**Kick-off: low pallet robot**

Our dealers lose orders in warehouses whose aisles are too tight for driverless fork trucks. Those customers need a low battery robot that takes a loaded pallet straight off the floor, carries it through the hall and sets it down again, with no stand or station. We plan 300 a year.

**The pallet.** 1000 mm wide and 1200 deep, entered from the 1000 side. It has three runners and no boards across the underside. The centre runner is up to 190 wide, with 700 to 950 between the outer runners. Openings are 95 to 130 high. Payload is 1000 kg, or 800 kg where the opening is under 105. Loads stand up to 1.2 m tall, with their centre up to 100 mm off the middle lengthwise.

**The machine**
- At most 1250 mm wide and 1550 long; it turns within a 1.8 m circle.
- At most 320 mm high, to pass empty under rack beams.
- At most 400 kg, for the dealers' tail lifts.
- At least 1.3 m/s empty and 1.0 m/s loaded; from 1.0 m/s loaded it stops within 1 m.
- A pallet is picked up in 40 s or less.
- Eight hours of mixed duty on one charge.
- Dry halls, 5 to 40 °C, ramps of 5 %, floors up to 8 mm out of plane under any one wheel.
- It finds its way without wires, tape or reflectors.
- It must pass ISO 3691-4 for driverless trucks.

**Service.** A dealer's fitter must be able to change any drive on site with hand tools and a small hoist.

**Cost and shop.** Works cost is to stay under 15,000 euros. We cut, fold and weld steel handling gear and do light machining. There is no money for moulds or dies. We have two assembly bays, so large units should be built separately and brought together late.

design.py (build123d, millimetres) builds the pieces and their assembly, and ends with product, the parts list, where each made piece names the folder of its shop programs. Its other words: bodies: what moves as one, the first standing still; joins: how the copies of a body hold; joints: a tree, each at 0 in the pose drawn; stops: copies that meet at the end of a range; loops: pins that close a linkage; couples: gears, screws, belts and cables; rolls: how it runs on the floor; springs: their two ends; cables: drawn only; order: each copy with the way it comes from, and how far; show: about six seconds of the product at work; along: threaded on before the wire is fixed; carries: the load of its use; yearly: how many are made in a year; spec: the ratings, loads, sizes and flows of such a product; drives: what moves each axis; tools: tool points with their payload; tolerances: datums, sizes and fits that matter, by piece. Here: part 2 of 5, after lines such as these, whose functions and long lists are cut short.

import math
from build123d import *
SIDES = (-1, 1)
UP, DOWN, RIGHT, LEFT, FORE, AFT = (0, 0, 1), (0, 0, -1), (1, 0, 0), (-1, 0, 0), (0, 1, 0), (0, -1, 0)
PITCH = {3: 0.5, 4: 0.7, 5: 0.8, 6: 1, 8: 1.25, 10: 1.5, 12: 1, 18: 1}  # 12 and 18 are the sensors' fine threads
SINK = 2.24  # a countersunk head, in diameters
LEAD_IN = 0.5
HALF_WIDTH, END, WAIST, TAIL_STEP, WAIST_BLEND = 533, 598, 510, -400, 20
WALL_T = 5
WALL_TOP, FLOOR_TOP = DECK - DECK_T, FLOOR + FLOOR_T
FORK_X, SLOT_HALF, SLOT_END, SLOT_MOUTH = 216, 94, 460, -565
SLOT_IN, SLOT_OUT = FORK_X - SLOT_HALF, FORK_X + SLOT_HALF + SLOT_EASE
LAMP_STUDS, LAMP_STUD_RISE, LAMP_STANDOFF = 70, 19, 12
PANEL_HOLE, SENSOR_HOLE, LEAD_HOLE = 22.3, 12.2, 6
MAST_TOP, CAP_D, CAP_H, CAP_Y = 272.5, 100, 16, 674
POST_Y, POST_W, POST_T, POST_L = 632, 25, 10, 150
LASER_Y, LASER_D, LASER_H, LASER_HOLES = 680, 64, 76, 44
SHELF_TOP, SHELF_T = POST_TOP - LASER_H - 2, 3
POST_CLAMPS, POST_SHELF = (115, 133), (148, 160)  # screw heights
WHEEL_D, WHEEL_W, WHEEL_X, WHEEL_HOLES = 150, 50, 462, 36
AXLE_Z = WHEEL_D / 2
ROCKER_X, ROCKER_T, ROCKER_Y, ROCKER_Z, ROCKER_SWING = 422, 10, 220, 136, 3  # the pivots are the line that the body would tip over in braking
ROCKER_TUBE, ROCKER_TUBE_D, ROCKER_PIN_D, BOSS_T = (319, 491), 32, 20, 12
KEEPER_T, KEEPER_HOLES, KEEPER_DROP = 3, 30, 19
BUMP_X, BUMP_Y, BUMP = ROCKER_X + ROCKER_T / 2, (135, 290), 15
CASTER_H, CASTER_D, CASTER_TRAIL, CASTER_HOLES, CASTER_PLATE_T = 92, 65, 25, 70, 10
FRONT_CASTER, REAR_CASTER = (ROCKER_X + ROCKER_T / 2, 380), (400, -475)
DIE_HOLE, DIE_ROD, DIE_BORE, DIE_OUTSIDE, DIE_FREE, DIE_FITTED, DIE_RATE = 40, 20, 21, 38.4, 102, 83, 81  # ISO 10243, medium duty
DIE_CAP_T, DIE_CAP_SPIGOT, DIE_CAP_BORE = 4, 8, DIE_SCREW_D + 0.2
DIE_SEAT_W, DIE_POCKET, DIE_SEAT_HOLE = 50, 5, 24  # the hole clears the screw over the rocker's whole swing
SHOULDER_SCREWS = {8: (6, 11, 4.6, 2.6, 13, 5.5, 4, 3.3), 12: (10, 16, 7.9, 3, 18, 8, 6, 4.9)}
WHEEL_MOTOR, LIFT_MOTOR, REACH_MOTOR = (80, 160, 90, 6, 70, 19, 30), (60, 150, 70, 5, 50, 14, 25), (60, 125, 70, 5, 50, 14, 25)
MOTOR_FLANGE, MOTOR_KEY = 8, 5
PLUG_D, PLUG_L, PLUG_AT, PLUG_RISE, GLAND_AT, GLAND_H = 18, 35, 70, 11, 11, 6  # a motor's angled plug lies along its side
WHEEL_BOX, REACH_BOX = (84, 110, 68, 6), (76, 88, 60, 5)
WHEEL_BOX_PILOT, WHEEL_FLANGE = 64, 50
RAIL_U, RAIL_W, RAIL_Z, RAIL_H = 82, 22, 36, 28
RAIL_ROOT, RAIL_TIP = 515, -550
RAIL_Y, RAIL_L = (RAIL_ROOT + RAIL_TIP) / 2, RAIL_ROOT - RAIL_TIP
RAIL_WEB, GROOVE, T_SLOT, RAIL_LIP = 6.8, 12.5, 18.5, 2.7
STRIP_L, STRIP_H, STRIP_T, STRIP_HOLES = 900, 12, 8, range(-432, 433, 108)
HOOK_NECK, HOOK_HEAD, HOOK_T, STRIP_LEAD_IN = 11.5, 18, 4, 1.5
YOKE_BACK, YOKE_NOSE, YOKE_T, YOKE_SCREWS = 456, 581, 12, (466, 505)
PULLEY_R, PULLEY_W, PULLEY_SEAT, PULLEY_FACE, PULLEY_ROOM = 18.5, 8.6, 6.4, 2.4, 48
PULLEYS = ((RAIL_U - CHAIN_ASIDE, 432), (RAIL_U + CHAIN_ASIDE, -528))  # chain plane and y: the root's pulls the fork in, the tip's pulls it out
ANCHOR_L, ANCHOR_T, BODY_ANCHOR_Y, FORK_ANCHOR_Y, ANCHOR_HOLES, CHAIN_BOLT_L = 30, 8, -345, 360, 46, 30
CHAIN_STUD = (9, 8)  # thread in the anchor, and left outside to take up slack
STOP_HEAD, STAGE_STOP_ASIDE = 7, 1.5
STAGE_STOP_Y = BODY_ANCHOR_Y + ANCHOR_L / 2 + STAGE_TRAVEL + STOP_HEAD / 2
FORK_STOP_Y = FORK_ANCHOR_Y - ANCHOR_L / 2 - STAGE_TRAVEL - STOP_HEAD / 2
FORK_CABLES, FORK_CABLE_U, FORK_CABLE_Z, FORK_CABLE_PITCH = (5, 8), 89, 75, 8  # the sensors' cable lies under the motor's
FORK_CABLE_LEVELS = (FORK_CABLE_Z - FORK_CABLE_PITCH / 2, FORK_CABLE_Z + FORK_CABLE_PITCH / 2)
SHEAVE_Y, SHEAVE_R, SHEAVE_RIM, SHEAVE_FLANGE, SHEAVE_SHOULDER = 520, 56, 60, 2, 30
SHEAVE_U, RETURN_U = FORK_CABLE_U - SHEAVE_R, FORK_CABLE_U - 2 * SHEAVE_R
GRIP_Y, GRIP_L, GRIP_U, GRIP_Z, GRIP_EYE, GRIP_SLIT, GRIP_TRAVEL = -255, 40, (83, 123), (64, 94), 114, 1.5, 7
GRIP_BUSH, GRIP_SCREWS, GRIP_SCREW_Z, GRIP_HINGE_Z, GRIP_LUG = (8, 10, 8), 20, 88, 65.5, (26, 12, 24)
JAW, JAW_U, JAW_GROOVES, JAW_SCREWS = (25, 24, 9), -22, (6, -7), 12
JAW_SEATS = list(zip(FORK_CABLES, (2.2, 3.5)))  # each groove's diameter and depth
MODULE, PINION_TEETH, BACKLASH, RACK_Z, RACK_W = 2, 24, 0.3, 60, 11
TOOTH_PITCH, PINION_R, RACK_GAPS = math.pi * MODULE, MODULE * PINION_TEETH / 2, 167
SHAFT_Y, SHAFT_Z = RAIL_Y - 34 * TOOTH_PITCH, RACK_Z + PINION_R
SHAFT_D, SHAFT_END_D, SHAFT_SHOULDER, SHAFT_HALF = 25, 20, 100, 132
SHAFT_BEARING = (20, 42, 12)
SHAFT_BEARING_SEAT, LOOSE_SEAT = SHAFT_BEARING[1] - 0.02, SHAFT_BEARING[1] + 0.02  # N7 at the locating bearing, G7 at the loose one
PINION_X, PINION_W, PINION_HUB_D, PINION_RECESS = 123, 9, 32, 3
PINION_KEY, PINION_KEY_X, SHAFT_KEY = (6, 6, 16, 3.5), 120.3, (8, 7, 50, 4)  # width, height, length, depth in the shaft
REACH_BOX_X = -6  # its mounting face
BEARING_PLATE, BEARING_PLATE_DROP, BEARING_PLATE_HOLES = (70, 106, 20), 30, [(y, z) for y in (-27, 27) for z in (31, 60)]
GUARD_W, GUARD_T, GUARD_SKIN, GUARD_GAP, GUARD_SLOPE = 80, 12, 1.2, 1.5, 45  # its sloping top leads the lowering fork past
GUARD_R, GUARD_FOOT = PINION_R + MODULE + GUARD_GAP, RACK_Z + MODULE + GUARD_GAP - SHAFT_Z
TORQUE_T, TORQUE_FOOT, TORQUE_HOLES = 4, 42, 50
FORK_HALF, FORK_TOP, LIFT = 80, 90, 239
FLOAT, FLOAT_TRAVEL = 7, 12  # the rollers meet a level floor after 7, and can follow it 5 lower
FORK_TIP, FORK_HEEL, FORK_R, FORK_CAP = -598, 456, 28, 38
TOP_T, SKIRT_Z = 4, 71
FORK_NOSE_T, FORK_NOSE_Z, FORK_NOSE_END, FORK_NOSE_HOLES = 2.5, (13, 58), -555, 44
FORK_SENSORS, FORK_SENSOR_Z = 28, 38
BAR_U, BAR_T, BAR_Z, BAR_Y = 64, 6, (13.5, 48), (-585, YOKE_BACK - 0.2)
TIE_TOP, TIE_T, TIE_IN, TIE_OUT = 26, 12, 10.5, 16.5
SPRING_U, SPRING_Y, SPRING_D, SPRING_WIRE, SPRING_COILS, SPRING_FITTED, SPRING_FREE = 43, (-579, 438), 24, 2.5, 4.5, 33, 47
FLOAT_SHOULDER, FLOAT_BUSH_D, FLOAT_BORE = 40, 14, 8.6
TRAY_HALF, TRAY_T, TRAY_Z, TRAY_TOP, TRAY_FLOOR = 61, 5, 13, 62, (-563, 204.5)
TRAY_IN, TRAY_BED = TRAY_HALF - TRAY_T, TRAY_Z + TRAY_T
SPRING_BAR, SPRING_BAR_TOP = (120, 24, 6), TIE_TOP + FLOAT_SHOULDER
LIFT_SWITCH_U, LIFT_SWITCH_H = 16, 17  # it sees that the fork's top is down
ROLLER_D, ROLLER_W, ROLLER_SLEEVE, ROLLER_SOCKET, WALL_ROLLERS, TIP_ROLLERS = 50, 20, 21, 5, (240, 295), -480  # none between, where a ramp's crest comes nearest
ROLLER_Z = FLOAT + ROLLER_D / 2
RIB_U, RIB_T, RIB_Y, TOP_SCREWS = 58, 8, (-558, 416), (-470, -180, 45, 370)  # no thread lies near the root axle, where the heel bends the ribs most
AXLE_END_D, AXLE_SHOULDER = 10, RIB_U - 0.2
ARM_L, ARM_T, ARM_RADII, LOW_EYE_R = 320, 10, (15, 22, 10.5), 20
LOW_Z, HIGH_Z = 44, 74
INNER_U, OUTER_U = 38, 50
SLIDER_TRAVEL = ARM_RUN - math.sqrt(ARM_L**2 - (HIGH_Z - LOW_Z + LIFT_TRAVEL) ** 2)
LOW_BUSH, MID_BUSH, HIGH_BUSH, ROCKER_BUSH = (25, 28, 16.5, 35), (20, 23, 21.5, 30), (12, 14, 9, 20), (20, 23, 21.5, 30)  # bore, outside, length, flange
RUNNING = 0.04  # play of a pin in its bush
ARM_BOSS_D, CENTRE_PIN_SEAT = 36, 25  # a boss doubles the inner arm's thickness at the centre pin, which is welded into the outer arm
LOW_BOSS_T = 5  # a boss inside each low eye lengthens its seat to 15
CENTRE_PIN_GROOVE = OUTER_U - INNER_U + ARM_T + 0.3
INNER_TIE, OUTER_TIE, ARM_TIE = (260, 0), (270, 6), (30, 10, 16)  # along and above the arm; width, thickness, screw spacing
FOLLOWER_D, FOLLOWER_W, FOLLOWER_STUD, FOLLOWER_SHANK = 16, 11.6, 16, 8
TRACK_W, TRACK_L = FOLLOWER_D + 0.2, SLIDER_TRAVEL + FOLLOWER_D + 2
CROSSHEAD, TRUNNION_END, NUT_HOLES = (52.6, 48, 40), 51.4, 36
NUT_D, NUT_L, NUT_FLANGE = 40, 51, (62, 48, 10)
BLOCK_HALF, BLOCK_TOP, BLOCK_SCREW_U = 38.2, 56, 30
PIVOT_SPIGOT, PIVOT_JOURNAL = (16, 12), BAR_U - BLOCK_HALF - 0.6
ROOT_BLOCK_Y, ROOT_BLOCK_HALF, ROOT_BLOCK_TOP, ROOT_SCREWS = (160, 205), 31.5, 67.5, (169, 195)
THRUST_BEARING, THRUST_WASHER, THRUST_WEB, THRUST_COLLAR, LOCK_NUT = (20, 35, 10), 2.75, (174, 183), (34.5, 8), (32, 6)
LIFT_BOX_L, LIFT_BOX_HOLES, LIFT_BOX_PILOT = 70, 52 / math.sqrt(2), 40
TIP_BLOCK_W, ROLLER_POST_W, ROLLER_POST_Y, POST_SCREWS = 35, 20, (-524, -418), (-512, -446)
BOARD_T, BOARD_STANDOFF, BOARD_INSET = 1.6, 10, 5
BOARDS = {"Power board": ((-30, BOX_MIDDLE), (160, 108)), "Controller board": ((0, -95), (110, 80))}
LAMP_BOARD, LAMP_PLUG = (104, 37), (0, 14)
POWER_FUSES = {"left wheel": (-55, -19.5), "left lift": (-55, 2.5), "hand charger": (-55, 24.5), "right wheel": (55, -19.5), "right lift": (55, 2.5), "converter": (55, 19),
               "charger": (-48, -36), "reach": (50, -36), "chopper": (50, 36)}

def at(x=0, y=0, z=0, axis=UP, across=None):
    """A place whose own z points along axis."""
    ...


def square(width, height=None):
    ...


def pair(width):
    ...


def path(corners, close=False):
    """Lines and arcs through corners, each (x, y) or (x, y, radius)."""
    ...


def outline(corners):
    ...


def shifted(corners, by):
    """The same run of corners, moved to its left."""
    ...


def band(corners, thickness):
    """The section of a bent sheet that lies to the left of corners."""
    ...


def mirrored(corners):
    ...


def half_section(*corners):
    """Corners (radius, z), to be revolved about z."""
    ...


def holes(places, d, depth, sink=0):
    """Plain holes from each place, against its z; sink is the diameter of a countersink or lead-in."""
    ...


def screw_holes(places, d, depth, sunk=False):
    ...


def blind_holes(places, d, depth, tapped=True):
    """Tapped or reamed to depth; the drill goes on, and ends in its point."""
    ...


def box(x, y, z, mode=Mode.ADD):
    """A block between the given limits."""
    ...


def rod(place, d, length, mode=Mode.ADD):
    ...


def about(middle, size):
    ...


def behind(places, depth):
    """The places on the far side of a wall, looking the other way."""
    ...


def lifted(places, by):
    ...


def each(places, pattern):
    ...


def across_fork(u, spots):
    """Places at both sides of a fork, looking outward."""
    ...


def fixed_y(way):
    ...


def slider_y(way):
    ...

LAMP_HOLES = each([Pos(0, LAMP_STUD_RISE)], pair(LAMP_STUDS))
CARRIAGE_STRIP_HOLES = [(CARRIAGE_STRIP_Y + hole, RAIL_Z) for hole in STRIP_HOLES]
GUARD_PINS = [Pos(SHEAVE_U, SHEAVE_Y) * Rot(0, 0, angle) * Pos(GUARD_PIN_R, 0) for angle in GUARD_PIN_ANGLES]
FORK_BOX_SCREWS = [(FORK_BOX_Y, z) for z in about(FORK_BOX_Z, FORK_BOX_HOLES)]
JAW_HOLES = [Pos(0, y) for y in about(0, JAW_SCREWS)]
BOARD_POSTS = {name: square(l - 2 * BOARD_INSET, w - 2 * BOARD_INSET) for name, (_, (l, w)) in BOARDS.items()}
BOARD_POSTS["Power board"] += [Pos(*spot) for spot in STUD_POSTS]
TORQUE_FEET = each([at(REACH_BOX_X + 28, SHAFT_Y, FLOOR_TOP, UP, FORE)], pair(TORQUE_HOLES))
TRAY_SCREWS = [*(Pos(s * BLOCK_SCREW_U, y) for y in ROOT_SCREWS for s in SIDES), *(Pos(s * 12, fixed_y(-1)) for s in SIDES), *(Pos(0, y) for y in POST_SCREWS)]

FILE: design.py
def make_laser_shelf():
    back = POST_Y + POST_T
    with BuildPart() as shelf:
        with BuildSketch(Plane.YZ):
            add(band([(LASER_Y + 25, SHELF_TOP), (back, SHELF_TOP, 2 * SHELF_T), (back, POST_SHELF[0] - 8)], SHELF_T))
        extrude(amount=LASER_D / 2, both=True)
        screw_holes([at(0, back + SHELF_T, z, FORE) for z in POST_SHELF], 4, SHELF_T)
        screw_holes(each([Pos(0, LASER_Y, SHELF_TOP)], pair(LASER_HOLES)), 4, SHELF_T)
        holes([Pos(0, LASER_Y, SHELF_TOP)], 18, SHELF_T)
    return shelf.part


def make_mast_cap():
    with BuildPart() as cap:
        revolve(half_section((0, 0), (CAP_D / 2 - 1, 0), (CAP_D / 2, 1), (CAP_D / 2, CAP_H, 3), (0, CAP_H)), Axis.Z)
        screw_holes(each([Pos(0, POST_Y + POST_T / 2 - CAP_Y, CAP_H)], pair(13)), 4, CAP_H, sunk=True)
    return cap.part


# ---- Rocker ----
def make_rocker_plate():
    edge = [(y, FLOOR_TOP + BUMP + abs(y - ROCKER_Y) * math.tan(math.radians(ROCKER_SWING))) for y in BUMP_Y]  # meets the rubber stops
    seat, end = CASTER_H + CASTER_PLATE_T, FRONT_CASTER[1] + 45
    with BuildPart() as plate:
        with BuildSketch(Plane.YZ):
            add(outline([(-48, 29, 10), (48, 29, 10), (62, edge[0][1], 10), (160, edge[0][1]), (260, edge[1][1]), (304, edge[1][1], 4), (312, seat, 12), (end, seat), (end, seat + 42, 6),
                         (ROCKER_Y, ROCKER_Z + 27, 120), (-48, 121, 10)]))
            with Locations((205, 85)):
                SlotOverall(120, 36, mode=Mode.SUBTRACT)
            with Locations((ROCKER_Y, ROCKER_Z)):
                Circle(ROCKER_TUBE_D / 2 + 0.15, mode=Mode.SUBTRACT)
            with Locations((0, AXLE_Z)):
                Circle(WHEEL_BOX_PILOT / 2 + 0.2, mode=Mode.SUBTRACT)
        extrude(amount=ROCKER_T / 2, both=True)
        screw_holes(each([at(ROCKER_T / 2, 0, AXLE_Z, RIGHT)], square(WHEEL_BOX[2])), 6, ROCKER_T)
    return plate.part


def make_rocker_tube():
    half, r, seat, depth = (ROCKER_TUBE[1] - ROCKER_TUBE[0]) / 2, ROCKER_TUBE_D / 2, ROCKER_BUSH[1] / 2, ROCKER_BUSH[2] + 2
    end = [(11, half - depth - 1), (seat, half - depth), (seat, half - LEAD_IN), (seat + LEAD_IN, half), (r - LEAD_IN, half), (r, half - LEAD_IN)]
    with BuildPart() as tube:
        revolve(half_section(*end, *[(x, -z) for x, z in reversed(end)]), Axis.Z)
    return tube.part


def make_caster_plate():
    with BuildPart() as plate:
        with BuildSketch():
            RectangleRounded(CASTER_HOLES + 28, CASTER_HOLES + 28, 8)
        extrude(amount=CASTER_PLATE_T)
        screw_holes(lifted(square(CASTER_HOLES), CASTER_PLATE_T), 8, CASTER_PLATE_T)
    return plate.part

def make_spring_seat(blank=False):
    """z = 0 is the pocket's floor; the edge toward -x is welded to the rocker plate."""
    root, half = ROCKER_X + ROCKER_T - WHEEL_X, DIE_SEAT_W / 2
    with BuildPart() as seat:
        with BuildSketch(Plane.XY.offset(DIE_POCKET)):
            add(outline([(root, -half), (half, -half, 8), (half, half, 8), (root, half)]))
            Circle(DIE_SEAT_HOLE / 2, mode=Mode.SUBTRACT)
        extrude(amount=-ROCKER_T)
        if not blank:
            holes([Pos(0, 0, DIE_POCKET)], DIE_HOLE, DIE_POCKET, DIE_HOLE + 2 * LEAD_IN)
    return seat.part


def make_spring_cap():
    """z = 0 bears on the spring, and the spigot points down into it."""
    bore, spigot, r = DIE_CAP_BORE / 2, DIE_ROD / 2, DIE_HOLE / 2
    with BuildPart() as cap:
        revolve(half_section((bore, -DIE_CAP_SPIGOT), (spigot - LEAD_IN, -DIE_CAP_SPIGOT), (spigot, LEAD_IN - DIE_CAP_SPIGOT), (spigot, 0), (r, 0), (r, DIE_CAP_T),
                             (bore + LEAD_IN, DIE_CAP_T), (bore, DIE_CAP_T - LEAD_IN)), Axis.Z)
    return cap.part


def make_rocker_pin():
    """z = 0 lies in the slot wall's face; the keeper stands in the groove below it."""
    r, end = (ROCKER_PIN_D - RUNNING) / 2, WAIST - WALL_T - SLOT_OUT - 1
    with BuildPart() as pin:
        revolve(half_section((0, -6.5), (r - LEAD_IN, -6.5), (r, -6), (r, -KEEPER_T - 0.3), (r - 3, -KEEPER_T - 0.3), (r - 3, 0.2), (r, 0.2), (r, end - 1), (r - 1, end), (0, end)), Axis.Z)
    return pin.part


def make_keeper():
    with BuildPart() as keeper:
        with BuildSketch():
            RectangleRounded(KEEPER_HOLES + 18, 2 * (KEEPER_DROP - ROCKER_PIN_D / 2 + 2.6), 3)
        extrude(amount=KEEPER_T)
        screw_holes(lifted(pair(KEEPER_HOLES), KEEPER_T), 5, KEEPER_T)
    return keeper.part


# ---- Reach drive ----
def keyseat(place, key):
    """A closed seat along the place's x, sunk from the shaft's crown."""
    add(place * Solid.extrude(Face(path([(x * key[2] / 2, y * key[0] / 2, key[0] / 2) for x, y in ((1, 1), (-1, 1), (-1, -1), (1, -1))], close=True)), (0, 0, -key[3])), mode=Mode.SUBTRACT)


CLIP_GROOVE = PINION_X + PINION_W - PINION_RECESS + 0.1
REACH_BOX_MIDDLE = REACH_BOX_X - REACH_BOX[0] / 2


def make_cross_shaft():
    r, big = SHAFT_END_D / 2, (SHAFT_D - RUNNING) / 2
    end = [(big, SHAFT_SHOULDER - LEAD_IN), (big - LEAD_IN, SHAFT_SHOULDER), (r, SHAFT_SHOULDER), (r, CLIP_GROOVE), (r - 0.5, CLIP_GROOVE), (r - 0.5, CLIP_GROOVE + 1.3), (r, CLIP_GROOVE + 1.3),
           (r, SHAFT_HALF - LEAD_IN), (r - LEAD_IN, SHAFT_HALF), (0, SHAFT_HALF)]
    with BuildPart() as shaft:
        revolve(half_section(*end, *[(x, -z) for x, z in reversed(end)]), Axis.Z)
        keyseat(at(big, 0, REACH_BOX_MIDDLE, RIGHT, UP), SHAFT_KEY)
        for s in SIDES:
            keyseat(at(r, 0, s * PINION_KEY_X, RIGHT, UP), PINION_KEY)
    return shaft.part


def gear_outline():
    """Involute teeth of 20 degrees; one points along +x."""
    pressure = math.radians(20)
    base, tip, root = PINION_R * math.cos(pressure), PINION_R + MODULE, PINION_R - 1.25 * MODULE
    involute = lambda a: math.tan(a) - a
    half = lambda r: (TOOTH_PITCH - BACKLASH / 2) / (4 * PINION_R) + involute(pressure) - involute(math.acos(min(1, base / r)))
    polar = lambda r, a: Vector(r * math.cos(a), r * math.sin(a))
    radii, edges = [base + (tip - base) * (k / 4) ** 1.5 for k in range(5)], []
    for k in range(PINION_TEETH):
        a, step = 2 * math.pi * k / PINION_TEETH, 2 * math.pi / PINION_TEETH
        rise, fall = ([polar(r, a + s * half(r)) for r in radii] for s in SIDES)
        edges += [Edge.make_line(polar(root, a - half(base)), rise[0]), Edge.make_spline(rise), Edge.make_three_point_arc(rise[-1], polar(tip, a), fall[-1]), Edge.make_spline(fall[::-1]),
                  Edge.make_line(fall[0], polar(root, a + half(base))), Edge.make_three_point_arc(polar(root, a + half(base)), polar(root, a + step / 2), polar(root, a + step - half(base)))]
    return Face(Wire(edges))


PINION_HUB = PINION_X - SHAFT_SHOULDER - SHAFT_BEARING[2]


def pinion_blank():
    r, hub, top = SHAFT_END_D / 2 + 0.01, PINION_HUB_D / 2, PINION_W - PINION_RECESS
    return half_section((r, LEAD_IN - PINION_HUB), (r + LEAD_IN, -PINION_HUB), (hub - 2, -PINION_HUB), (hub, 2 - PINION_HUB), (hub, 0), (PINION_R + MODULE, 0), (PINION_R + MODULE, PINION_W),
                        (15, PINION_W), (15, top), (r, top))


def make_pinion():
    with BuildPart() as pinion:
        with BuildSketch(Plane.XY.offset(-PINION_HUB)):
            add(gear_outline())
        extrude(amount=PINION_HUB + PINION_W)
        revolve(pinion_blank(), Axis.Z, mode=Mode.INTERSECT)
        box((0, SHAFT_END_D / 2 + 2.8), about(0, PINION_KEY[0]), (-PINION_HUB, PINION_W), Mode.SUBTRACT)
    return pinion.part


def make_bearing_plate(loose=False):
    width, height, thickness = BEARING_PLATE
    seat, depth = (LOOSE_SEAT, thickness) if loose else (SHAFT_BEARING_SEAT, SLOT_IN - WALL_T - SHAFT_SHOULDER)
    with BuildPart() as plate:
        box(about(0, width), (-BEARING_PLATE_DROP, height - BEARING_PLATE_DROP), (-thickness, 0))
        holes([Pos()], seat, depth, seat + 2 * LEAD_IN)
        holes([Pos()], 36, thickness)
        blind_holes([Pos(*spot) for spot in BEARING_PLATE_HOLES], 5, 13)
    return plate.part


def make_loose_plate():
    """It slides in on its bearing while the drive is lowered between the walls, and its screws draw it out to its wall."""
    return make_bearing_plate(loose=True)


def make_pinion_guard():
    """Covers the pinion down to the rack, and closes the notch in the centre wall."""
    half, top = [(GUARD_R, GUARD_FOOT), (GUARD_R, GUARD_R, GUARD_R)], WALL_TOP - SHAFT_Z
    with BuildPart() as guard:
        with BuildSketch(Plane.YZ):
            add(outline([(GUARD_FOOT, 0), (top, 0), (top - GUARD_T * math.tan(math.radians(GUARD_SLOPE)), GUARD_T), (GUARD_FOOT, GUARD_T)]))
        extrude(amount=GUARD_W / 2, both=True)
        with BuildSketch():
            add(outline(half + mirrored(half)))
        extrude(amount=GUARD_T - GUARD_SKIN, mode=Mode.SUBTRACT)
        screw_holes([Pos(*spot, GUARD_T) for spot in BEARING_PLATE_HOLES], 5, GUARD_T, sunk=True)
    return guard.part


def make_torque_bracket():
    face = at(REACH_BOX_X + TORQUE_T, SHAFT_Y, SHAFT_Z, RIGHT)
    with BuildPart() as bracket:
        with BuildSketch(Plane.XZ.offset(-SHAFT_Y)):
            add(band([(REACH_BOX_X, SHAFT_Z + 40), (REACH_BOX_X, FLOOR_TOP, 2 * TORQUE_T), (REACH_BOX_X + TORQUE_FOOT, FLOOR_TOP)], TORQUE_T))
        extrude(amount=40, both=True)
        holes([face], 46, TORQUE_T)
        holes(each([face], square(REACH_BOX[2])), 6.2, TORQUE_T)
        holes(lifted(TORQUE_FEET, TORQUE_T), 7, TORQUE_T)
    return bracket.part


# ---- Telescopic stage; a rail's own +x is toward the slot's wall, and its origin is its middle ----
def make_rail(hooked):
    """hooked: the sides whose groove is a T-slot."""
    with BuildPart() as rail:
        box(about(0, RAIL_W), about(0, RAIL_L), about(0, RAIL_H))
        for s in SIDES:
            box((s * RAIL_WEB / 2, s * RAIL_W), about(0, RAIL_L), about(0, GROOVE), Mode.SUBTRACT)
        for s in hooked:
            box((s * RAIL_WEB / 2, s * (RAIL_W / 2 - RAIL_LIP)), about(0, RAIL_L), about(0, T_SLOT), Mode.SUBTRACT)
    return rail.part


def make_rack_rail():
    """Alike at both ends, so that it serves left and right."""
    line, lean = RACK_Z - RAIL_Z, math.tan(math.radians(20))
    gap = [(s * ((TOOTH_PITCH + BACKLASH) / 4 + h * lean), line + h) for s, h in ((-1, MODULE), (-1, -1.25 * MODULE), (1, -1.25 * MODULE), (1, MODULE))]
    teeth = [(y + (k - RACK_GAPS // 2) * TOOTH_PITCH, z) for k in range(RACK_GAPS) for y, z in gap]
    with BuildPart() as rail:
        add(make_rail(SIDES))
        with BuildSketch(Plane.YZ.offset(RAIL_W / 2)):
            add(outline([(RAIL_L / 2, line + MODULE), (RAIL_L / 2, RAIL_H / 2), (-RAIL_L / 2, RAIL_H / 2), (-RAIL_L / 2, line + MODULE), *teeth]))
        extrude(amount=-RACK_W)
        screw_holes([at(RAIL_WEB / 2, s * (y - RAIL_Y), 0, RIGHT) for y in YOKE_SCREWS for s in SIDES], 5, RAIL_WEB, sunk=True)
        blind_holes([at(0, s * (FORK_STOP_Y - RAIL_Y), -RAIL_H / 2, DOWN) for s in SIDES], 4, 7)
    return rail.part


def make_chain_rail():
    """Alike above and below, so that it serves left and right."""
    with BuildPart() as rail:
        add(make_rail([-1]))
        for (_, y), s in zip(PULLEYS, SIDES):
            box((s * PULLEY_FACE, s * RAIL_W), about(y - RAIL_Y, PULLEY_ROOM), about(0, RAIL_H), Mode.SUBTRACT)
            holes([at(RAIL_WEB / 2, y - RAIL_Y, 0, RIGHT)], 6, RAIL_WEB)
        screw_holes([at(RAIL_WEB / 2, y - RAIL_Y, 0, RIGHT) for y in YOKE_SCREWS], 5, RAIL_WEB, sunk=True)
        blind_holes([at(STAGE_STOP_ASIDE, STAGE_STOP_Y - RAIL_Y, s * RAIL_H / 2, (0, 0, s)) for s in SIDES], 4, 7)
    return rail.part


def make_yoke():
    half, inner = RAIL_U - RAIL_WEB / 2, GUARD_PINS[1].position
    with BuildPart() as yoke:
        with BuildSketch():
            add(outline([(-half, YOKE_BACK), (half, YOKE_BACK), (half, YOKE_NOSE, 6), (SHEAVE_U + 20, YOKE_NOSE, 6), (SHEAVE_U, inner.Y + 8, 20), (inner.X - 8, inner.Y + 8, 6), (inner.X - 8, RAIL_ROOT, 10), (-half, RAIL_ROOT)]))
        extrude(amount=YOKE_T / 2, both=True)
        blind_holes(across_fork(half, [(y, 0) for y in YOKE_SCREWS]), 5, 15)
        holes([Pos(SHEAVE_U, SHEAVE_Y, YOKE_T / 2)], 6, YOKE_T)
        holes(lifted(GUARD_PINS, YOKE_T / 2), 5, YOKE_T)
    return yoke.part


SHEAVE_ROOTS = [SHEAVE_R - d / 2 - 0.1 for d in FORK_CABLES]
SHEAVE_GROOVES = [about(z - RAIL_Z - YOKE_T / 2, d + 0.2) for z, d in zip(FORK_CABLE_LEVELS, FORK_CABLES)]


def make_cable_sheave():
    low, high, seat = SHEAVE_GROOVES[0][0] - SHEAVE_FLANGE, SHEAVE_GROOVES[1][1] + SHEAVE_FLANGE, SHEAVE_SHOULDER - 0.2
    grooves = [corner for root, (z0, z1) in zip(SHEAVE_ROOTS, SHEAVE_GROOVES) for corner in ((SHEAVE_RIM, z0), (root, z0), (root, z1), (SHEAVE_RIM, z1))]
    with BuildPart() as sheave:
        revolve(half_section((4.1, 0.2), (12, 0.2), (12, low), (SHEAVE_RIM, low), *grooves, (SHEAVE_RIM, high), (8, high), (8, seat), (4.1, seat)), Axis.Z)
    return sheave.part


def make_cable_grip():
    """Its slit nose squeezes both cables. Its own z is 0 between them, and its y is 0 in its middle."""
    z0, z1, screw = (z - FORK_CABLE_Z for z in (*GRIP_Z, GRIP_SCREW_Z))
    with BuildPart() as grip:
        box(GRIP_U, about(0, GRIP_L), (z0, z1))
        for z, d in zip(FORK_CABLE_LEVELS, FORK_CABLES):
            holes([at(FORK_CABLE_U, GRIP_L / 2, z - FORK_CABLE_Z, FORE)], d, GRIP_L)
        holes([at(GRIP_EYE, s * GRIP_L / 2, 0, (0, s, 0)) for s in SIDES], GRIP_BUSH[1], GRIP_L / 2, GRIP_BUSH[1] + 2 * LEAD_IN)
        screw_holes([at(GRIP_U[0], y, screw, LEFT) for y in about(0, GRIP_SCREWS)], 4, FORK_CABLE_U - GRIP_U[0], sunk=True)
        blind_holes([at(FORK_CABLE_U, y, screw, LEFT) for y in about(0, GRIP_SCREWS)], 4, 13)
        box(about(FORK_CABLE_U, GRIP_SLIT), about(0, GRIP_L), (GRIP_HINGE_Z - FORK_CABLE_Z, z1), Mode.SUBTRACT)
    return grip.part


def make_cable_jaw():
    """Two alike lie face to face on z = 0."""
    width, length, thickness = JAW
    with BuildPart() as jaw:
        box(about(0, width), about(0, length), (0, thickness))
        for u, (d, depth) in zip(JAW_GROOVES, JAW_SEATS):
            holes([at(u, length / 2, depth - d / 2, FORE)], d, length)
        screw_holes(lifted(JAW_HOLES, thickness), 4, thickness, sunk=True)
    return jaw.part


def chain_ends(z):
    """Where the two chains' bolts are screwed into an anchor."""
    return [at(u, way * ANCHOR_L / 2, z, (0, way, 0)) for (u, _), way in zip(PULLEYS, (1, -1))]


def make_body_anchor():
    wall, wing = SLOT_OUT + WALL_T - FORK_X, ANCHOR_HOLES / 2 + 7
    half = [(RAIL_U - RAIL_W / 2, ANCHOR_L / 2), (wall, ANCHOR_L / 2), (wall, wing), (wall + 8, wing)]
    with BuildPart() as anchor:
        with BuildSketch():
            add(outline(half + [(x, -y) for x, y in reversed(half)]))
        extrude(amount=ANCHOR_T / 2, both=True)
        blind_holes(chain_ends(0), 5, sum(CHAIN_STUD))
        screw_holes([at(wall + 8, s * ANCHOR_HOLES / 2, 0, RIGHT) for s in SIDES], 4, 8)
    return anchor.part


# ---- Carriage ----
def make_carriage_bar():
    with BuildPart() as bar:
        box(about(0, BAR_T), BAR_Y, BAR_Z)
        holes([at(BAR_T / 2, y, z, RIGHT) for y, z in CARRIAGE_STRIP_HOLES], 4, BAR_T)
    return bar.part


def make_carriage_tie():
    half = [(BAR_U, -TIE_IN), (BAR_U, TIE_OUT - 8), (BAR_U - 14, TIE_OUT)]
    with BuildPart() as tie:
        with BuildSketch():
            add(outline(half + mirrored(half)))
        extrude(amount=-TIE_T)
        holes(pair(2 * SPRING_U), 6, TIE_T)
        blind_holes([at(s * FORK_NOSE_HOLES / 2, TIE_OUT, -TIE_T / 2, FORE) for s in SIDES], 4, 10)
    return tie.part


def make_fork_anchor():
    with BuildPart() as anchor:
        box((BAR_U + BAR_T, RAIL_U + RAIL_W / 2), about(0, ANCHOR_L), about(0, ANCHOR_T))
        blind_holes(chain_ends(0), 5, sum(CHAIN_STUD))
    return anchor.part


def make_guide_strip():
    with BuildPart() as strip:
        with BuildSketch():
            Rectangle(STRIP_L, STRIP_H)
        extrude(amount=STRIP_T)
        chamfer(strip.edges().filter_by(Axis.Z), STRIP_LEAD_IN)
        screw_holes([Pos(x, 0, STRIP_T) for x in STRIP_HOLES], 4, STRIP_T, sunk=True)
    return strip.part


def make_hook_strip():
    with BuildPart() as strip:
        with BuildSketch(Plane.XY.offset(STRIP_T)):
            Rectangle(STRIP_L, HOOK_HEAD)
        extrude(amount=-HOOK_T)
        chamfer(strip.edges().filter_by(Axis.Z), STRIP_LEAD_IN)
        box(about(0, STRIP_L), about(0, HOOK_NECK), (0, STRIP_T - HOOK_T))
        screw_holes([Pos(x, 0, STRIP_T) for x in STRIP_HOLES], 4, STRIP_T, sunk=True)
    return strip.part


def make_fork_nose():
    with BuildPart() as nose:
        with BuildSketch(Plane.XY.offset(FORK_NOSE_Z[0])):
            add(band([(-FORK_HALF, FORK_NOSE_END), (-FORK_HALF, FORK_TIP, FORK_R), (FORK_HALF, FORK_TIP, FORK_R), (FORK_HALF, FORK_NOSE_END)], FORK_NOSE_T))
        extrude(amount=FORK_NOSE_Z[1] - FORK_NOSE_Z[0])
        holes(each([at(0, FORK_TIP, FORK_SENSOR_Z, AFT)], pair(FORK_SENSORS)), SENSOR_HOLE, FORK_NOSE_T)
        screw_holes(each([at(0, FORK_TIP, TIE_TOP - TIE_T / 2, AFT)], pair(FORK_NOSE_HOLES)), 4, FORK_NOSE_T)
    return nose.part


def make_float_spring():
    with BuildPart() as spring:
        rod(Pos(), SPRING_D, SPRING_FITTED)
        rod(Pos(), SPRING_D - 2 * SPRING_WIRE, SPRING_FITTED, Mode.SUBTRACT)
    return spring.part


def make_float_bush():  # its lower end stops the float
    r, press, top = FLOAT_BUSH_D / 2, FLOAT_BUSH_D / 2 + 0.02, FLOAT_SHOULDER
    with BuildPart() as bush:
        revolve(half_section((FLOAT_BORE / 2, FLOAT_TRAVEL), (r - LEAD_IN, FLOAT_TRAVEL), (r, FLOAT_TRAVEL + LEAD_IN), (r, SPRING_FITTED), (SPRING_D / 2, SPRING_FITTED), (SPRING_D / 2, top - SPRING_BAR[2]),
                             (press, top - SPRING_BAR[2]), (press, top - LEAD_IN), (r - LEAD_IN, top), (FLOAT_BORE / 2, top)), Axis.Z)
    return bush.part


# ---- Tray and scissors ----
TRACK_Y = [slider_y(way) + way * SLIDER_TRAVEL / 2 for way in SIDES]


def cut_tracks(z, thickness, stock):
    """The cam followers' slots; stock is what the laser leaves for the mill."""
    r = TRACK_W / 2 - stock
    slot = Plane.YZ.offset(-thickness / 2) * outline([(x * (TRACK_L / 2 - stock), y * r, r) for x, y in ((1, 1), (-1, 1), (-1, -1), (1, -1))])
    add([Pos(0, y, z) * Solid.extrude(slot, (thickness, 0, 0)) for y in TRACK_Y], mode=Mode.SUBTRACT)


def make_tray_side(stock=0):
    """Hard plate, as the followers run in it. Its ends stand over the carriage's ties and carry the spring bars."""
    tip, tip_bar, (root_bar, root) = BAR_Y[0], SPRING_Y[0] + SPRING_BAR[1] / 2, about(SPRING_Y[1], SPRING_BAR[1])
    over, seat, back = TIE_TOP + FLOAT_TRAVEL + 2, SPRING_BAR_TOP - SPRING_BAR[2], SPRING_Y[1] - TIE_IN - 3
    spots = lambda spots: [at(TRAY_T / 2, y, z, RIGHT) for y, z in spots]
    with BuildPart() as side:
        with BuildSketch(Plane.YZ):
            add(outline([(TRAY_FLOOR[0], TRAY_Z), (back, TRAY_Z), (back, over, 2), (root, over), (root, seat), (root_bar, seat), (root_bar, TRAY_TOP),
                         (tip_bar, TRAY_TOP), (tip_bar, seat), (tip, seat), (tip, over), (TRAY_FLOOR[0], over, 2)]))
        extrude(amount=TRAY_T / 2, both=True)
        cut_tracks(LOW_Z, TRAY_T, stock)
        holes(spots([(fixed_y(way), LOW_Z) for way in SIDES]), LOW_BUSH[0], TRAY_T)
        holes(spots([(y, ROLLER_Z) for y in WALL_ROLLERS]), 8.2, TRAY_T)
        screw_holes(spots(FORK_BOX_SCREWS), 4, TRAY_T)
    return side.part


def make_tray():
    """The floor between the sides; it ends short of the motor."""
    with BuildPart() as tray:
        box(about(0, 2 * TRAY_IN), TRAY_FLOOR, (TRAY_Z, TRAY_BED))
        for s in SIDES:  # roller windows
            box((s * (ROLLER_POST_W / 2 - 1), s * (ROLLER_POST_W / 2 + ROLLER_SLEEVE + 2)), about(TIP_ROLLERS, ROLLER_D - 2), (TRAY_Z, TRAY_BED), Mode.SUBTRACT)
        screw_holes(behind(TRAY_SCREWS, -TRAY_Z), 5, TRAY_T, sunk=True)
    return tray.part


def make_spring_bar():
    """The one at the root also carries the cables' jaws and the lift's switch."""
    length, width, thickness = SPRING_BAR
    with BuildPart() as bar:
        box(about(0, length), about(0, width), (-thickness, 0))
        holes(pair(2 * SPRING_U), FLOAT_BUSH_D, thickness)
        holes(each([Pos(JAW_U, 0)], JAW_HOLES), 4, thickness)
        holes([Pos(LIFT_SWITCH_U, 0)], 12, thickness)
    return bar.part


def pin_seats(way):
    blind_holes(across_fork(BLOCK_HALF, [(fixed_y(way), LOW_Z)]), PIVOT_SPIGOT[0], PIVOT_SPIGOT[1] + 0.5, tapped=False)


def make_root_block():
    front, back = at(0, ROOT_BLOCK_Y[0], LOW_Z, AFT), at(0, ROOT_BLOCK_Y[1], LOW_Z, FORE)
    with BuildPart() as block:
        box(about(0, 2 * BLOCK_HALF), ROOT_BLOCK_Y, (TRAY_BED, BLOCK_TOP))
        box(about(0, 2 * ROOT_BLOCK_HALF), ROOT_BLOCK_Y, (BLOCK_TOP, ROOT_BLOCK_TOP))
        holes([front], THRUST_BEARING[1], THRUST_WEB[0] - ROOT_BLOCK_Y[0], THRUST_BEARING[1] + 2 * LEAD_IN)
        holes([back], THRUST_BEARING[1], ROOT_BLOCK_Y[1] - THRUST_WEB[1])
        holes([back], LIFT_BOX_PILOT, 4, LIFT_BOX_PILOT + 2 * LEAD_IN)
        holes([back], THRUST_BEARING[0] + 1, ROOT_BLOCK_Y[1] - ROOT_BLOCK_Y[0])
        screw_holes(each([front], square(LIFT_BOX_HOLES)), 5, ROOT_BLOCK_Y[1] - ROOT_BLOCK_Y[0])
        pin_seats(1)
        blind_holes(behind(TRAY_SCREWS[:4], -TRAY_BED), 5, 12)
    return block.part


def make_thrust_collar():
    """It backs the front thrust bearing, and closes that seat's mouth."""
    with BuildPart() as collar:
        rod(Pos(), *THRUST_COLLAR)
        rod(Pos(), THRUST_BEARING[0] + 0.05, THRUST_COLLAR[1], Mode.SUBTRACT)
    return collar.part


def make_tip_block():
    with BuildPart() as block:
        box(about(0, 2 * BLOCK_HALF), about(fixed_y(-1), TIP_BLOCK_W), (TRAY_BED, TRAY_BED + 40))
        pin_seats(-1)
        blind_holes(behind(TRAY_SCREWS[4:6], -TRAY_BED), 5, 12)
    return block.part


def make_roller_post():
    with BuildPart() as post:
        box(about(0, ROLLER_POST_W), ROLLER_POST_Y, (TRAY_BED, TRAY_BED + 40))
        blind_holes([at(0, ROLLER_POST_Y[1], LOW_Z, FORE)], 12, 15, tapped=False)
        holes([at(ROLLER_POST_W / 2, TIP_ROLLERS, ROLLER_Z, RIGHT)], 8, ROLLER_POST_W)
        blind_holes(behind(TRAY_SCREWS[6:], -TRAY_BED), 5, 12)
    return post.part


def make_crosshead():
    width, height, length = CROSSHEAD
    with BuildPart() as head:
        Box(width, height, length)
        rod(at(-TRUNNION_END, 0, 0, RIGHT), LOW_BUSH[0] - RUNNING, 2 * TRUNNION_END)
        fillet([e for e in head.edges().filter_by(GeomType.CIRCLE) if abs(e.center().X) < width / 2 + 0.1], LEAD_IN)
        chamfer([e for e in head.edges() if abs(e.center().X) > TRUNNION_END - 0.1], LEAD_IN)
        holes([Pos(0, 0, length / 2)], NUT_D + 0.1, length)
        screw_holes(lifted(square(NUT_HOLES), length / 2), 6, length)
        blind_holes(across_fork(TRUNNION_END, [(0, 0)]), 6, FOLLOWER_STUD + 1)
    return head.part


def arm_outline():
    """Three eyes and their common tangents."""
    eyes = list(zip((0, ARM_L / 2, ARM_L), ARM_RADII))
    leans = [math.asin((ra - rb) / (xb - xa)) for (xa, ra), (xb, rb) in zip(eyes, eyes[1:])]
    touch = lambda k, lean, s: Vector(eyes[k][0] + eyes[k][1] * math.sin(lean), s * eyes[k][1] * math.cos(lean))
    edges = [Edge.make_three_point_arc(touch(0, leans[0], -1), (-ARM_RADII[0], 0), touch(0, leans[0], 1)), Edge.make_three_point_arc(touch(2, leans[1], 1), (ARM_L + ARM_RADII[2], 0), touch(2, leans[1], -1))]
    for s in SIDES:
        edges += [Edge.make_line(touch(k, leans[k], s), touch(k + 1, leans[k], s)) for k in (0, 1)]
        edges.append(Edge.make_three_point_arc(touch(1, leans[0], s), touch(1, 0, s), touch(1, leans[1], s)))
    return Face(Wire.combine(edges)[0])

def make_arm(bores, tie):
    """Both faces are alike, so that one arm serves left and right."""
    faces = lambda spots: lifted(spots, ARM_T / 2) + behind(spots, ARM_T / 2)
    with BuildPart() as arm:
        with BuildSketch():
            add(arm_outline())
            Circle(LOW_EYE_R)
        extrude(amount=ARM_T / 2, both=True)
        for x, d in zip((0, ARM_L / 2, ARM_L), bores):
            holes(faces([Pos(x, 0)]), d, ARM_T / 2, d + 2 * LEAD_IN)
        screw_holes(faces(each([Pos(*tie)], pair(ARM_TIE[2]))), 5, ARM_T / 2, sunk=True)
    return arm.part


def make_inner_arm():
    return make_arm((LOW_BUSH[1], MID_BUSH[1], HIGH_BUSH[1]), INNER_TIE)


def make_outer_arm():
    return make_arm((LOW_BUSH[1], CENTRE_PIN_SEAT, 6), OUTER_TIE)


def make_boss(bore, thickness):
    with BuildPart() as boss:
        rod(Pos(), ARM_BOSS_D, thickness)
        holes([Pos(0, 0, thickness)], bore, thickness, bore + 2 * LEAD_IN)
    return boss.part


def make_arm_boss():
    return make_boss(MID_BUSH[1], ARM_T)


def make_low_boss():
    return make_boss(LOW_BUSH[1], LOW_BOSS_T)


def make_arm_tie(u):
    half = u - ARM_T / 2
    with BuildPart() as tie:
        Box(ARM_TIE[0], ARM_TIE[1], 2 * half)
        blind_holes(lifted(pair(ARM_TIE[2]), half) + behind(pair(ARM_TIE[2]), half), 5, 12)
    return tie.part


def make_inner_tie():
    return make_arm_tie(INNER_U)


def make_outer_tie():
    return make_arm_tie(OUTER_U)


def make_pivot_pin():
    """Its shoulder lies on the block at z = 0, and the carriage's bar covers its end. The thread is for pulling it."""
    r, spigot, depth, end = (LOW_BUSH[0] - RUNNING) / 2, (PIVOT_SPIGOT[0] - RUNNING) / 2, PIVOT_SPIGOT[1], PIVOT_JOURNAL
    with BuildPart() as pin:
        revolve(half_section((0, -depth), (spigot - 1, -depth), (spigot, 1 - depth), (spigot, 0, LEAD_IN), (r - 1, 0), (r, 1), (r, end - LEAD_IN), (r - LEAD_IN, end), (0, end)), Axis.Z)
        blind_holes([Pos(0, 0, end)], 5, 7)
    return pin.part


def make_centre_pin():
    """z = 0 is the outer arm's inner face. The weld fills the large chamfer and is dressed flush; a circlip keeps the inner arm on."""
    r, seat, groove = (MID_BUSH[0] - RUNNING) / 2, CENTRE_PIN_SEAT / 2 - 0.02, CENTRE_PIN_GROOVE
    with BuildPart() as pin:
        revolve(half_section((0, -ARM_T), (seat - 3, -ARM_T), (seat, 3 - ARM_T), (seat, 0), (r, 0, LEAD_IN), (r, groove), (9.5, groove), (9.5, groove + 1.3), (r, groove + 1.3),
                             (r, groove + 3), (r - LEAD_IN, groove + 3 + LEAD_IN), (0, groove + 3 + LEAD_IN)), Axis.Z)
    return pin.part


def make_top_axle():
    """Its shoulders shut it in between the ribs."""
    r, spigot, half = (HIGH_BUSH[0] - RUNNING) / 2, (AXLE_END_D - RUNNING) / 2, RIB_U + RIB_T
    end = [(r, AXLE_SHOULDER - 0.3), (r - 0.3, AXLE_SHOULDER), (spigot, AXLE_SHOULDER), (spigot, half - LEAD_IN), (spigot - LEAD_IN, half), (0, half)]
    with BuildPart() as axle:
        revolve(half_section(*end, *[(x, -z) for x, z in reversed(end)]), Axis.Z)
    return axle.part


SPACER_L = RIB_U - INNER_U - ARM_T / 2 - 1.4


def make_axle_spacer():
    with BuildPart() as spacer:
        rod(Pos(), 18, SPACER_L)
        rod(Pos(), HIGH_BUSH[0] + 0.2, SPACER_L, Mode.SUBTRACT)
    return spacer.part


def make_top_rib(stock=0):
    with BuildPart() as rib:
        box(about(0, RIB_T), RIB_Y, (TRAY_TOP, FORK_TOP - TOP_T))
        cut_tracks(HIGH_Z, RIB_T, stock)
        holes([at(RIB_T / 2, fixed_y(way), HIGH_Z, RIGHT) for way in SIDES], AXLE_END_D, RIB_T)
        blind_holes([Pos(0, y, FORK_TOP - TOP_T) for y in TOP_SCREWS], 4, 10)
    return rib.part


# ---- Fork top ----
TOP_HOLES = [Pos(s * (RIB_U + RIB_T / 2), y, FORK_TOP) for y in TOP_SCREWS for s in SIDES]


def make_fork_top():
    with BuildPart() as top:
        with BuildSketch(Plane.XZ.offset(FORK_CAP - FORK_HEEL)):
            add(band([(FORK_HALF, SKIRT_Z), (FORK_HALF, FORK_TOP, 2 * TOP_T), (-FORK_HALF, FORK_TOP, 2 * TOP_T), (-FORK_HALF, SKIRT_Z)], TOP_T))
        extrude(amount=FORK_HEEL - FORK_TIP - 2 * FORK_CAP)
        screw_holes(TOP_HOLES, 4, TOP_T, sunk=True)
    return top.part


CAP_PLAN = [(-FORK_HALF, 0), (-FORK_HALF, -FORK_CAP, FORK_R), (FORK_HALF, -FORK_CAP, FORK_R), (FORK_HALF, 0)]
CAP_HEIGHT, CAP_ROOF, HEEL_NOTCH = FORK_TOP - SKIRT_Z, 5, (72, 13)


def make_fork_tip():
    with BuildPart() as tip:
        with BuildSketch():
            add(outline(CAP_PLAN))
        extrude(amount=-CAP_HEIGHT)
        fillet([e for e in tip.edges().group_by(Axis.Z)[-1] if e.center().Y < -1], 2 * TOP_T)
        with BuildSketch(Plane.XY.offset(-CAP_ROOF)):
            add(outline(shifted(CAP_PLAN, TOP_T)))
        extrude(amount=-CAP_HEIGHT, mode=Mode.SUBTRACT)
    return tip.part


def make_fork_heel():
    with BuildPart() as heel:
        add(make_fork_tip())
        box(about(0, HEEL_NOTCH[0]), (-FORK_CAP, 0), (-CAP_HEIGHT, HEEL_NOTCH[1] - CAP_HEIGHT), Mode.SUBTRACT)  # for the cables
    return heel.part


# ---- Circuit boards, bare ----
def make_board(size, spots, centre=(0, 0)):
    with BuildPart() as board:
        with BuildSketch():
            with Locations(centre):
                Rectangle(*size)
        extrude(amount=BOARD_T)
        holes(lifted(spots, BOARD_T), 3.2, BOARD_T)
    return board.part


def make_power_board():
    with BuildPart() as board:
        add(make_board(BOARDS["Power board"][1], BOARD_POSTS["Power board"]))
        holes([Pos(*spot, BOARD_T) for spot in POWER_FUSES.values()], 2.4, BOARD_T)  # for the fuse holders' pegs
    return board.part


def make_controller_board():
    return make_board(BOARDS["Controller board"][1], BOARD_POSTS["Controller board"])


def make_lamp_board():
    return make_board(LAMP_BOARD, LAMP_HOLES, (0, LAMP_STUD_RISE + BOARD_INSET - LAMP_BOARD[1] / 2))


# ---- Bought: fasteners and bearings ----
def make_screw(name):
    """A socket screw from its name, such as "ISO4762 M5x16"."""
    kind, size = name.split(" M")
    d, length = map(int, size.split("x"))
    r, tip = d / 2, 0.6 * min(PITCH[d], 1)
    cap, button = {4: 7, 5: 8.5, 6: 10, 8: 13}.get(d, 5.5) / 2, 0.95 * d
    head, top, key = {"ISO4762": ([(r, 0), (cap, 0), (cap, 0.9 * d), (cap - 0.1 * d, d)], d, 0.8 * d),
                      "ISO7380": ([(r, 0), (button, 0), (button, 0.08 * d), (0.86 * d, 0.22 * d), (0.4 * d, 0.55 * d)], 0.55 * d, 0.62 * d),
                      "ISO10642": ([(r, r - SINK * r), (SINK * r, 0)], 0, 0.62 * d),
                      "Low": ([(r, 0), (6.5, 0), (6.5, 1.5)], 1.5, 4)}[kind]
    with BuildPart() as screw:
        revolve(half_section((0, -length), (r - tip, -length), (r, tip - length), *head, (0, top)), Axis.Z)
        with BuildSketch(Plane.XY.offset(top)):
            RegularPolygon(key / 2, 6, major_radius=False)
        extrude(amount=-0.4 * d, mode=Mode.SUBTRACT)
    return screw.part


def make_turned(*corners):
    with BuildPart() as part:
        revolve(half_section(*corners), Axis.Z)
    return part.part


def make_sleeve(bore, outside, z0, z1):
    return make_turned((bore / 2, z0), (outside / 2, z0), (outside / 2, z1), (bore / 2, z1))


def make_stud(d, z0, z1):
    return make_turned((0, z0), (d / 2, z0), (d / 2, z1), (0, z1))


def make_shoulder_screw(length, d=8):  # ISO 7379, d f9 x length
    m, reach, neck, neck_l, head, head_h, key, key_depth = SHOULDER_SCREWS[d]
    r, tip, top = (d - RUNNING) / 2, 0.6 * PITCH[m], length + head_h
    with BuildPart() as screw:
        revolve(half_section((0, -reach), (m / 2 - tip, -reach), (m / 2, tip - reach), (m / 2, -neck_l), (neck / 2, -neck_l), (neck / 2, 0), (r, 0), (r, length),
                             (head / 2, length), (head / 2, top - 0.5), (head / 2 - 0.5, top), (0, top)), Axis.Z)
        with BuildSketch(Plane.XY.offset(top)):
            RegularPolygon(key / 2, 6, major_radius=False)
        extrude(amount=-key_depth, mode=Mode.SUBTRACT)
    return screw.part


def make_hexagon(flats, bore, height):
    with BuildPart() as nut:
        with BuildSketch():
            RegularPolygon(flats / 2, 6, major_radius=False, rotation=30)
        extrude(amount=height)
        holes([Pos(0, 0, height)], bore, height)
    return nut.part


def make_nut(insert=False):  # M6
    with BuildPart() as nut:
        add(make_hexagon(10, 6, 5.2))
        revolve(half_section((0, 0), (5, 0), (6.07, 0.62), (6.07, 4.58), (5, 5.2), (0, 5.2)), Axis.Z, mode=Mode.INTERSECT)
        if insert:
            revolve(half_section((3, 5.2), (4.7, 5.2), (4, 7), (3, 7)), Axis.Z)
    return nut.part


def make_standoff(d, height, stud=0):
    flats, depth = {3: (5.5, 6), 5: (8, 10)}[d]
    r, neck, run_out = d / 2, d / 2 - 0.65 * PITCH[d], 1.5 * PITCH[d]
    with BuildPart() as standoff:
        rod(Pos(), 1.18 * flats, height)
        chamfer(standoff.edges().filter_by(GeomType.CIRCLE), 0.08 * flats)
        with BuildSketch():
            RegularPolygon(flats / 2, 6, major_radius=False, rotation=30)
        extrude(amount=height, mode=Mode.INTERSECT)
        holes([Pos(0, 0, height)], d, depth if stud else height)
        if stud:
            revolve(half_section((0, 0), (neck, 0), (neck, -run_out), (r, -run_out), (r, 0.1 * d - stud), (0.8 * r, -stud), (0, -stud)), Axis.Z)
    return standoff.part


def make_wrapped_bush(bore, outside, length):
    r, rim = bore / 2, outside / 2
    with BuildPart() as bush:
        revolve(half_section((r, 0.2), (r + 0.2, 0), (rim - 0.2, 0), (rim, 0.6), (rim, length - 0.6), (rim - 0.2, length), (r + 0.2, length), (r, length - 0.2)), Axis.Z)
        box(about(0, 0.2), (0, -outside), (0, length), Mode.SUBTRACT)
    return bush.part


def make_lock_nut():
    with BuildPart() as nut:
        add(make_sleeve(THRUST_BEARING[0], LOCK_NUT[0], 0, LOCK_NUT[1]))
        with PolarLocations(LOCK_NUT[0] / 2, 4):
            Box(5, 4, 2 * LOCK_NUT[1], mode=Mode.SUBTRACT)
    return nut.part


def make_thrust_ring(inner):
    """The housing washer lies on z = 0; the rollers and the shaft washer are drawn as one."""
    bore, outside, height = THRUST_BEARING
    return make_sleeve(bore, outside - 0.5, THRUST_WASHER, height) if inner else make_sleeve(bore + 1, outside, 0, THRUST_WASHER)


def make_circlip(groove, thickness, width, lug, lug_width, eye, gap):  # DIN 471
    r, across = groove / 2, (gap + lug_width) / 2
    with BuildPart() as ring:
        with BuildSketch() as flat:
            with Locations((0, 0.2 * width)):
                Circle(r + 0.8 * width)
            with Locations((-across, -0.6 * r), (across, -0.6 * r)):
                Rectangle(lug_width, r + lug, align=(Align.CENTER, Align.MAX))
            Circle(r + lug, mode=Mode.INTERSECT)
            Circle(r, mode=Mode.SUBTRACT)
            Rectangle(gap, r + 2 * lug, align=(Align.CENTER, Align.MAX), mode=Mode.SUBTRACT)
            fillet(flat.vertices(), 0.15 * width)
            with Locations(*[(s * across, -math.sqrt((r + lug - eye) ** 2 - across**2)) for s in SIDES]):
                Circle(eye / 2, mode=Mode.SUBTRACT)
        extrude(amount=thickness)
    return ring.part


def make_key(width, height, length):  # DIN 6885 A
    with BuildPart() as key:
        with BuildSketch():
            SlotOverall(length, width)
        extrude(amount=height)
        chamfer(key.faces().sort_by(Axis.Z)[0].edges() + key.faces().sort_by(Axis.Z)[-1].edges(), 0.3)
    return key.part


def make_flanged_bush(bore, outside, length, flange):
    wall = (outside - bore) / 2
    return make_turned((bore / 2, wall, wall), (flange / 2, wall), (flange / 2, 0), (outside / 2, 0), (outside / 2, wall - length + 0.6), (outside / 2 - 0.2, wall - length), (bore / 2, wall - length))


def make_bearing_ring(size, inner):
    bore, outside, width = size
    race = bore + 0.32 * (outside - bore)
    if inner:
        return make_sleeve(bore, race, 0, width)
    face = (outside - race + bore) / 2
    return make_turned((face, 0), (outside / 2, 0), (outside / 2, width), (face, width), (face, width - 0.3), (race / 2 + 0.1, width - 0.3), (race / 2 + 0.1, 0.3), (face, 0.3))


def make_cam_follower():  # KR16; the stud's shoulder lies on z = 0
    r = FOLLOWER_D / 2
    with BuildPart() as follower:
        revolve(half_section((0, -FOLLOWER_STUD), (2.4, -FOLLOWER_STUD), (3, 0.6 - FOLLOWER_STUD), (3, 0), (6, 0), (6, 0.6), (r, 0.6), (r, FOLLOWER_W), (0, FOLLOWER_W)), Axis.Z)
        with BuildSketch(Plane.XY.offset(FOLLOWER_W)):
            RegularPolygon(2, 6, major_radius=False)
        extrude(amount=-3, mode=Mode.SUBTRACT)
    return follower.part


# ---- Bought: drives ----
def motor_holes(motor):
    return square(motor[2] / math.sqrt(2))


def make_motor_case(motor, way=UP, gland=False):
    """Flange on z = 0; stator, brake and encoder follow each other along -z. The angled plug points along way; a gland gives the safety encoder a lead of its own."""
    frame, length, circle, screw, pilot, shaft, _ = motor
    with BuildPart() as case:
        with BuildSketch():
            RectangleRounded(frame, frame, 4)
        extrude(amount=-MOTOR_FLANGE)
        for z0, z1, less in ((MOTOR_FLANGE, length - 55, 0), (length - 55, length - 22, 1.5), (length - 22, length, 0)):
            with BuildSketch(Plane.XY.offset(-z0)):
                Rectangle(frame - less, frame - less)
                Rectangle(circle - 2 * screw - less, circle - 2 * screw - less, rotation=45, mode=Mode.INTERSECT)
            extrude(amount=z0 - z1)
        rod(Pos(), pilot - 0.05, 3)
        rod(at(0, frame / 2, -PLUG_AT, FORE), PLUG_D - 2, PLUG_RISE)
        rod(at(0, frame / 2 + PLUG_RISE, -PLUG_AT, way) * Pos(0, 0, -PLUG_D / 2), PLUG_D, PLUG_L + PLUG_D / 2)
        if gland:
            rod(at(0, frame / 2, GLAND_AT - length, FORE), 10, GLAND_H)
        rod(Pos(0, 0, 14 - length), shaft + 0.1, length, Mode.SUBTRACT)
        rod(Pos(0, 0, 57.5 - length), 0.55 * frame + 1, length - 70, Mode.SUBTRACT)
        screw_holes(motor_holes(motor), screw, MOTOR_FLANGE)
    return case.part


def make_motor_rotor(motor):
    frame, length, _, _, _, shaft, out = motor
    r, magnets = shaft / 2, 0.275 * frame
    with BuildPart() as rotor:
        revolve(half_section((0, 15 - length), (r, 15 - length), (r, 57.7 - length), (magnets, 57.7 - length), (magnets, -12.7), (r, -12.7), (r, out - 0.5), (r - 0.5, out), (0, out)), Axis.Z)
        box(about(0, MOTOR_KEY), (0, r + 2), (6, out - 2))
    return rotor.part


def motor_seat(place, motor, depth):
    """What a gearbox offers its motor: a register, four threads and room for the input hub."""
    holes([place], motor[4], 3.5)
    holes([place], motor[5] + 10.2, depth)
    holes([place * Pos(0, 0, -depth + 4.2)], motor[5] + 14.4, 3.4)
    holes(each([place], motor_holes(motor)), motor[3], 14)


def make_gearbox_input(motor, depth):
    """The keyed hub that takes the motor's shaft; z = 0 is the motor's face."""
    r, hub = motor[5] / 2, motor[5] / 2 + 5
    with BuildPart() as part:
        revolve(half_section((r, 4), (hub, 4), (hub, depth - 4), (hub + 2, depth - 4), (hub + 2, depth - 1), (hub, depth - 1), (hub, depth), (0, depth), (0, motor[6] + 1), (r, motor[6] + 1)), Axis.Z)
        box(about(0, MOTOR_KEY), (0, r + 2.3), (4, motor[6]), Mode.SUBTRACT)
    return part.part


def angle_depth(size):
    return size[1] - size[0] / 2 + 9


def make_angle_housing(size, motor, hollow):
    """The output turns about z and the mounting face is z = 0; the motor sits on +x."""
    side, reach, spacing, screw = size
    with BuildPart() as housing:
        with BuildSketch():
            RectangleRounded(side, side, 6)
        extrude(amount=-side)
        with BuildSketch(Plane.YZ.offset(reach)):
            with Locations((0, -side / 2)):
                RectangleRounded(motor[0], motor[0], 4)
        extrude(amount=-18)
        rod(at(side / 2, 0, -side / 2, RIGHT), motor[0] - 6, reach - side / 2)
        if not hollow:
            rod(Pos(), WHEEL_BOX_PILOT, 8)
        rod(Pos(0, 0, 14 - side), side - 18, side - 28, Mode.SUBTRACT)
        rod(Pos(0, 0, -side if hollow else -14), (40 if hollow else WHEEL_FLANGE) + 0.1, 2 * side, Mode.SUBTRACT)
        motor_seat(at(reach, 0, -side / 2, RIGHT), motor, angle_depth(size))
        holes(square(spacing), screw, 13)
    return housing.part


def make_angle_output(size, hollow):
    side = size[0]
    with BuildPart() as output:
        rod(Pos(0, 0, 14.1 - side), side - 19, side - 28.2)
        if hollow:
            rod(Pos(0, 0, -side - 2), 40, side + 4)
            rod(Pos(0, 0, -side - 12), 54, 10)  # the torque limiter's disc springs and setting nut
            rod(Pos(0, 0, -side - 12), SHAFT_D, side + 14, Mode.SUBTRACT)
            box(about(0, SHAFT_KEY[0]), (0, SHAFT_D / 2 + 3.3), (-side - 12, 2), Mode.SUBTRACT)
        else:
            rod(Pos(0, 0, -15), WHEEL_FLANGE, 15 + WHEEL_SEAT)
            holes(lifted(WHEEL_SCREWS, WHEEL_SEAT), 6, 13)
    return output.part


WHEEL_SEAT = WHEEL_X - WHEEL_W / 2 + 3 - ROCKER_X
WHEEL_SCREWS = [Rot(0, 0, 60 * k) * Pos(WHEEL_HOLES / 2, 0) for k in range(6)]


def make_wheel_hub():
    """z = 0 seats on the gearbox's flange."""
    rim, far = WHEEL_D / 2 - 10, WHEEL_W - 3
    with BuildPart() as hub:
        revolve(half_section((8, 0), (WHEEL_FLANGE / 2 + 0.03, 0), (WHEEL_FLANGE / 2 + 0.03, -3), (31, -3), (31, 0), (rim - 7, 0), (rim - 7, -3), (rim, -3), (rim, far), (rim - 7, far), (rim - 7, 10), (8, 10)), Axis.Z)
        screw_holes(lifted(WHEEL_SCREWS, 10), 6, 10)
        holes([Rot(0, 0, 60 * k + 30) * Pos(44, 0, 10) for k in range(6)], 18, 10)
    return hub.part


def make_wheel_tyre():
    return make_turned((WHEEL_D / 2 - 10, -3), (WHEEL_D / 2, -3, 5), (WHEEL_D / 2, WHEEL_W - 3, 5), (WHEEL_D / 2 - 10, WHEEL_W - 3))


def make_lift_housing():
    """Output face on z = 0, the motor below."""
    with BuildPart() as housing:
        rod(at(axis=DOWN), LIFT_MOTOR[0], LIFT_BOX_L - 16)
        with BuildSketch(Plane.XY.offset(-LIFT_BOX_L)):
            RectangleRounded(LIFT_MOTOR[0], LIFT_MOTOR[0], 4)
        extrude(amount=16)
        rod(Pos(), LIFT_BOX_PILOT - 0.05, 3)
        rod(Pos(0, 0, -28), 25.1, 31, Mode.SUBTRACT)
        rod(Pos(0, 0, -38), 47, 10, Mode.SUBTRACT)
        motor_seat(at(0, 0, -LIFT_BOX_L, DOWN), LIFT_MOTOR, LIFT_BOX_L - 38)
        holes(square(LIFT_BOX_HOLES), 5, 13)
    return housing.part
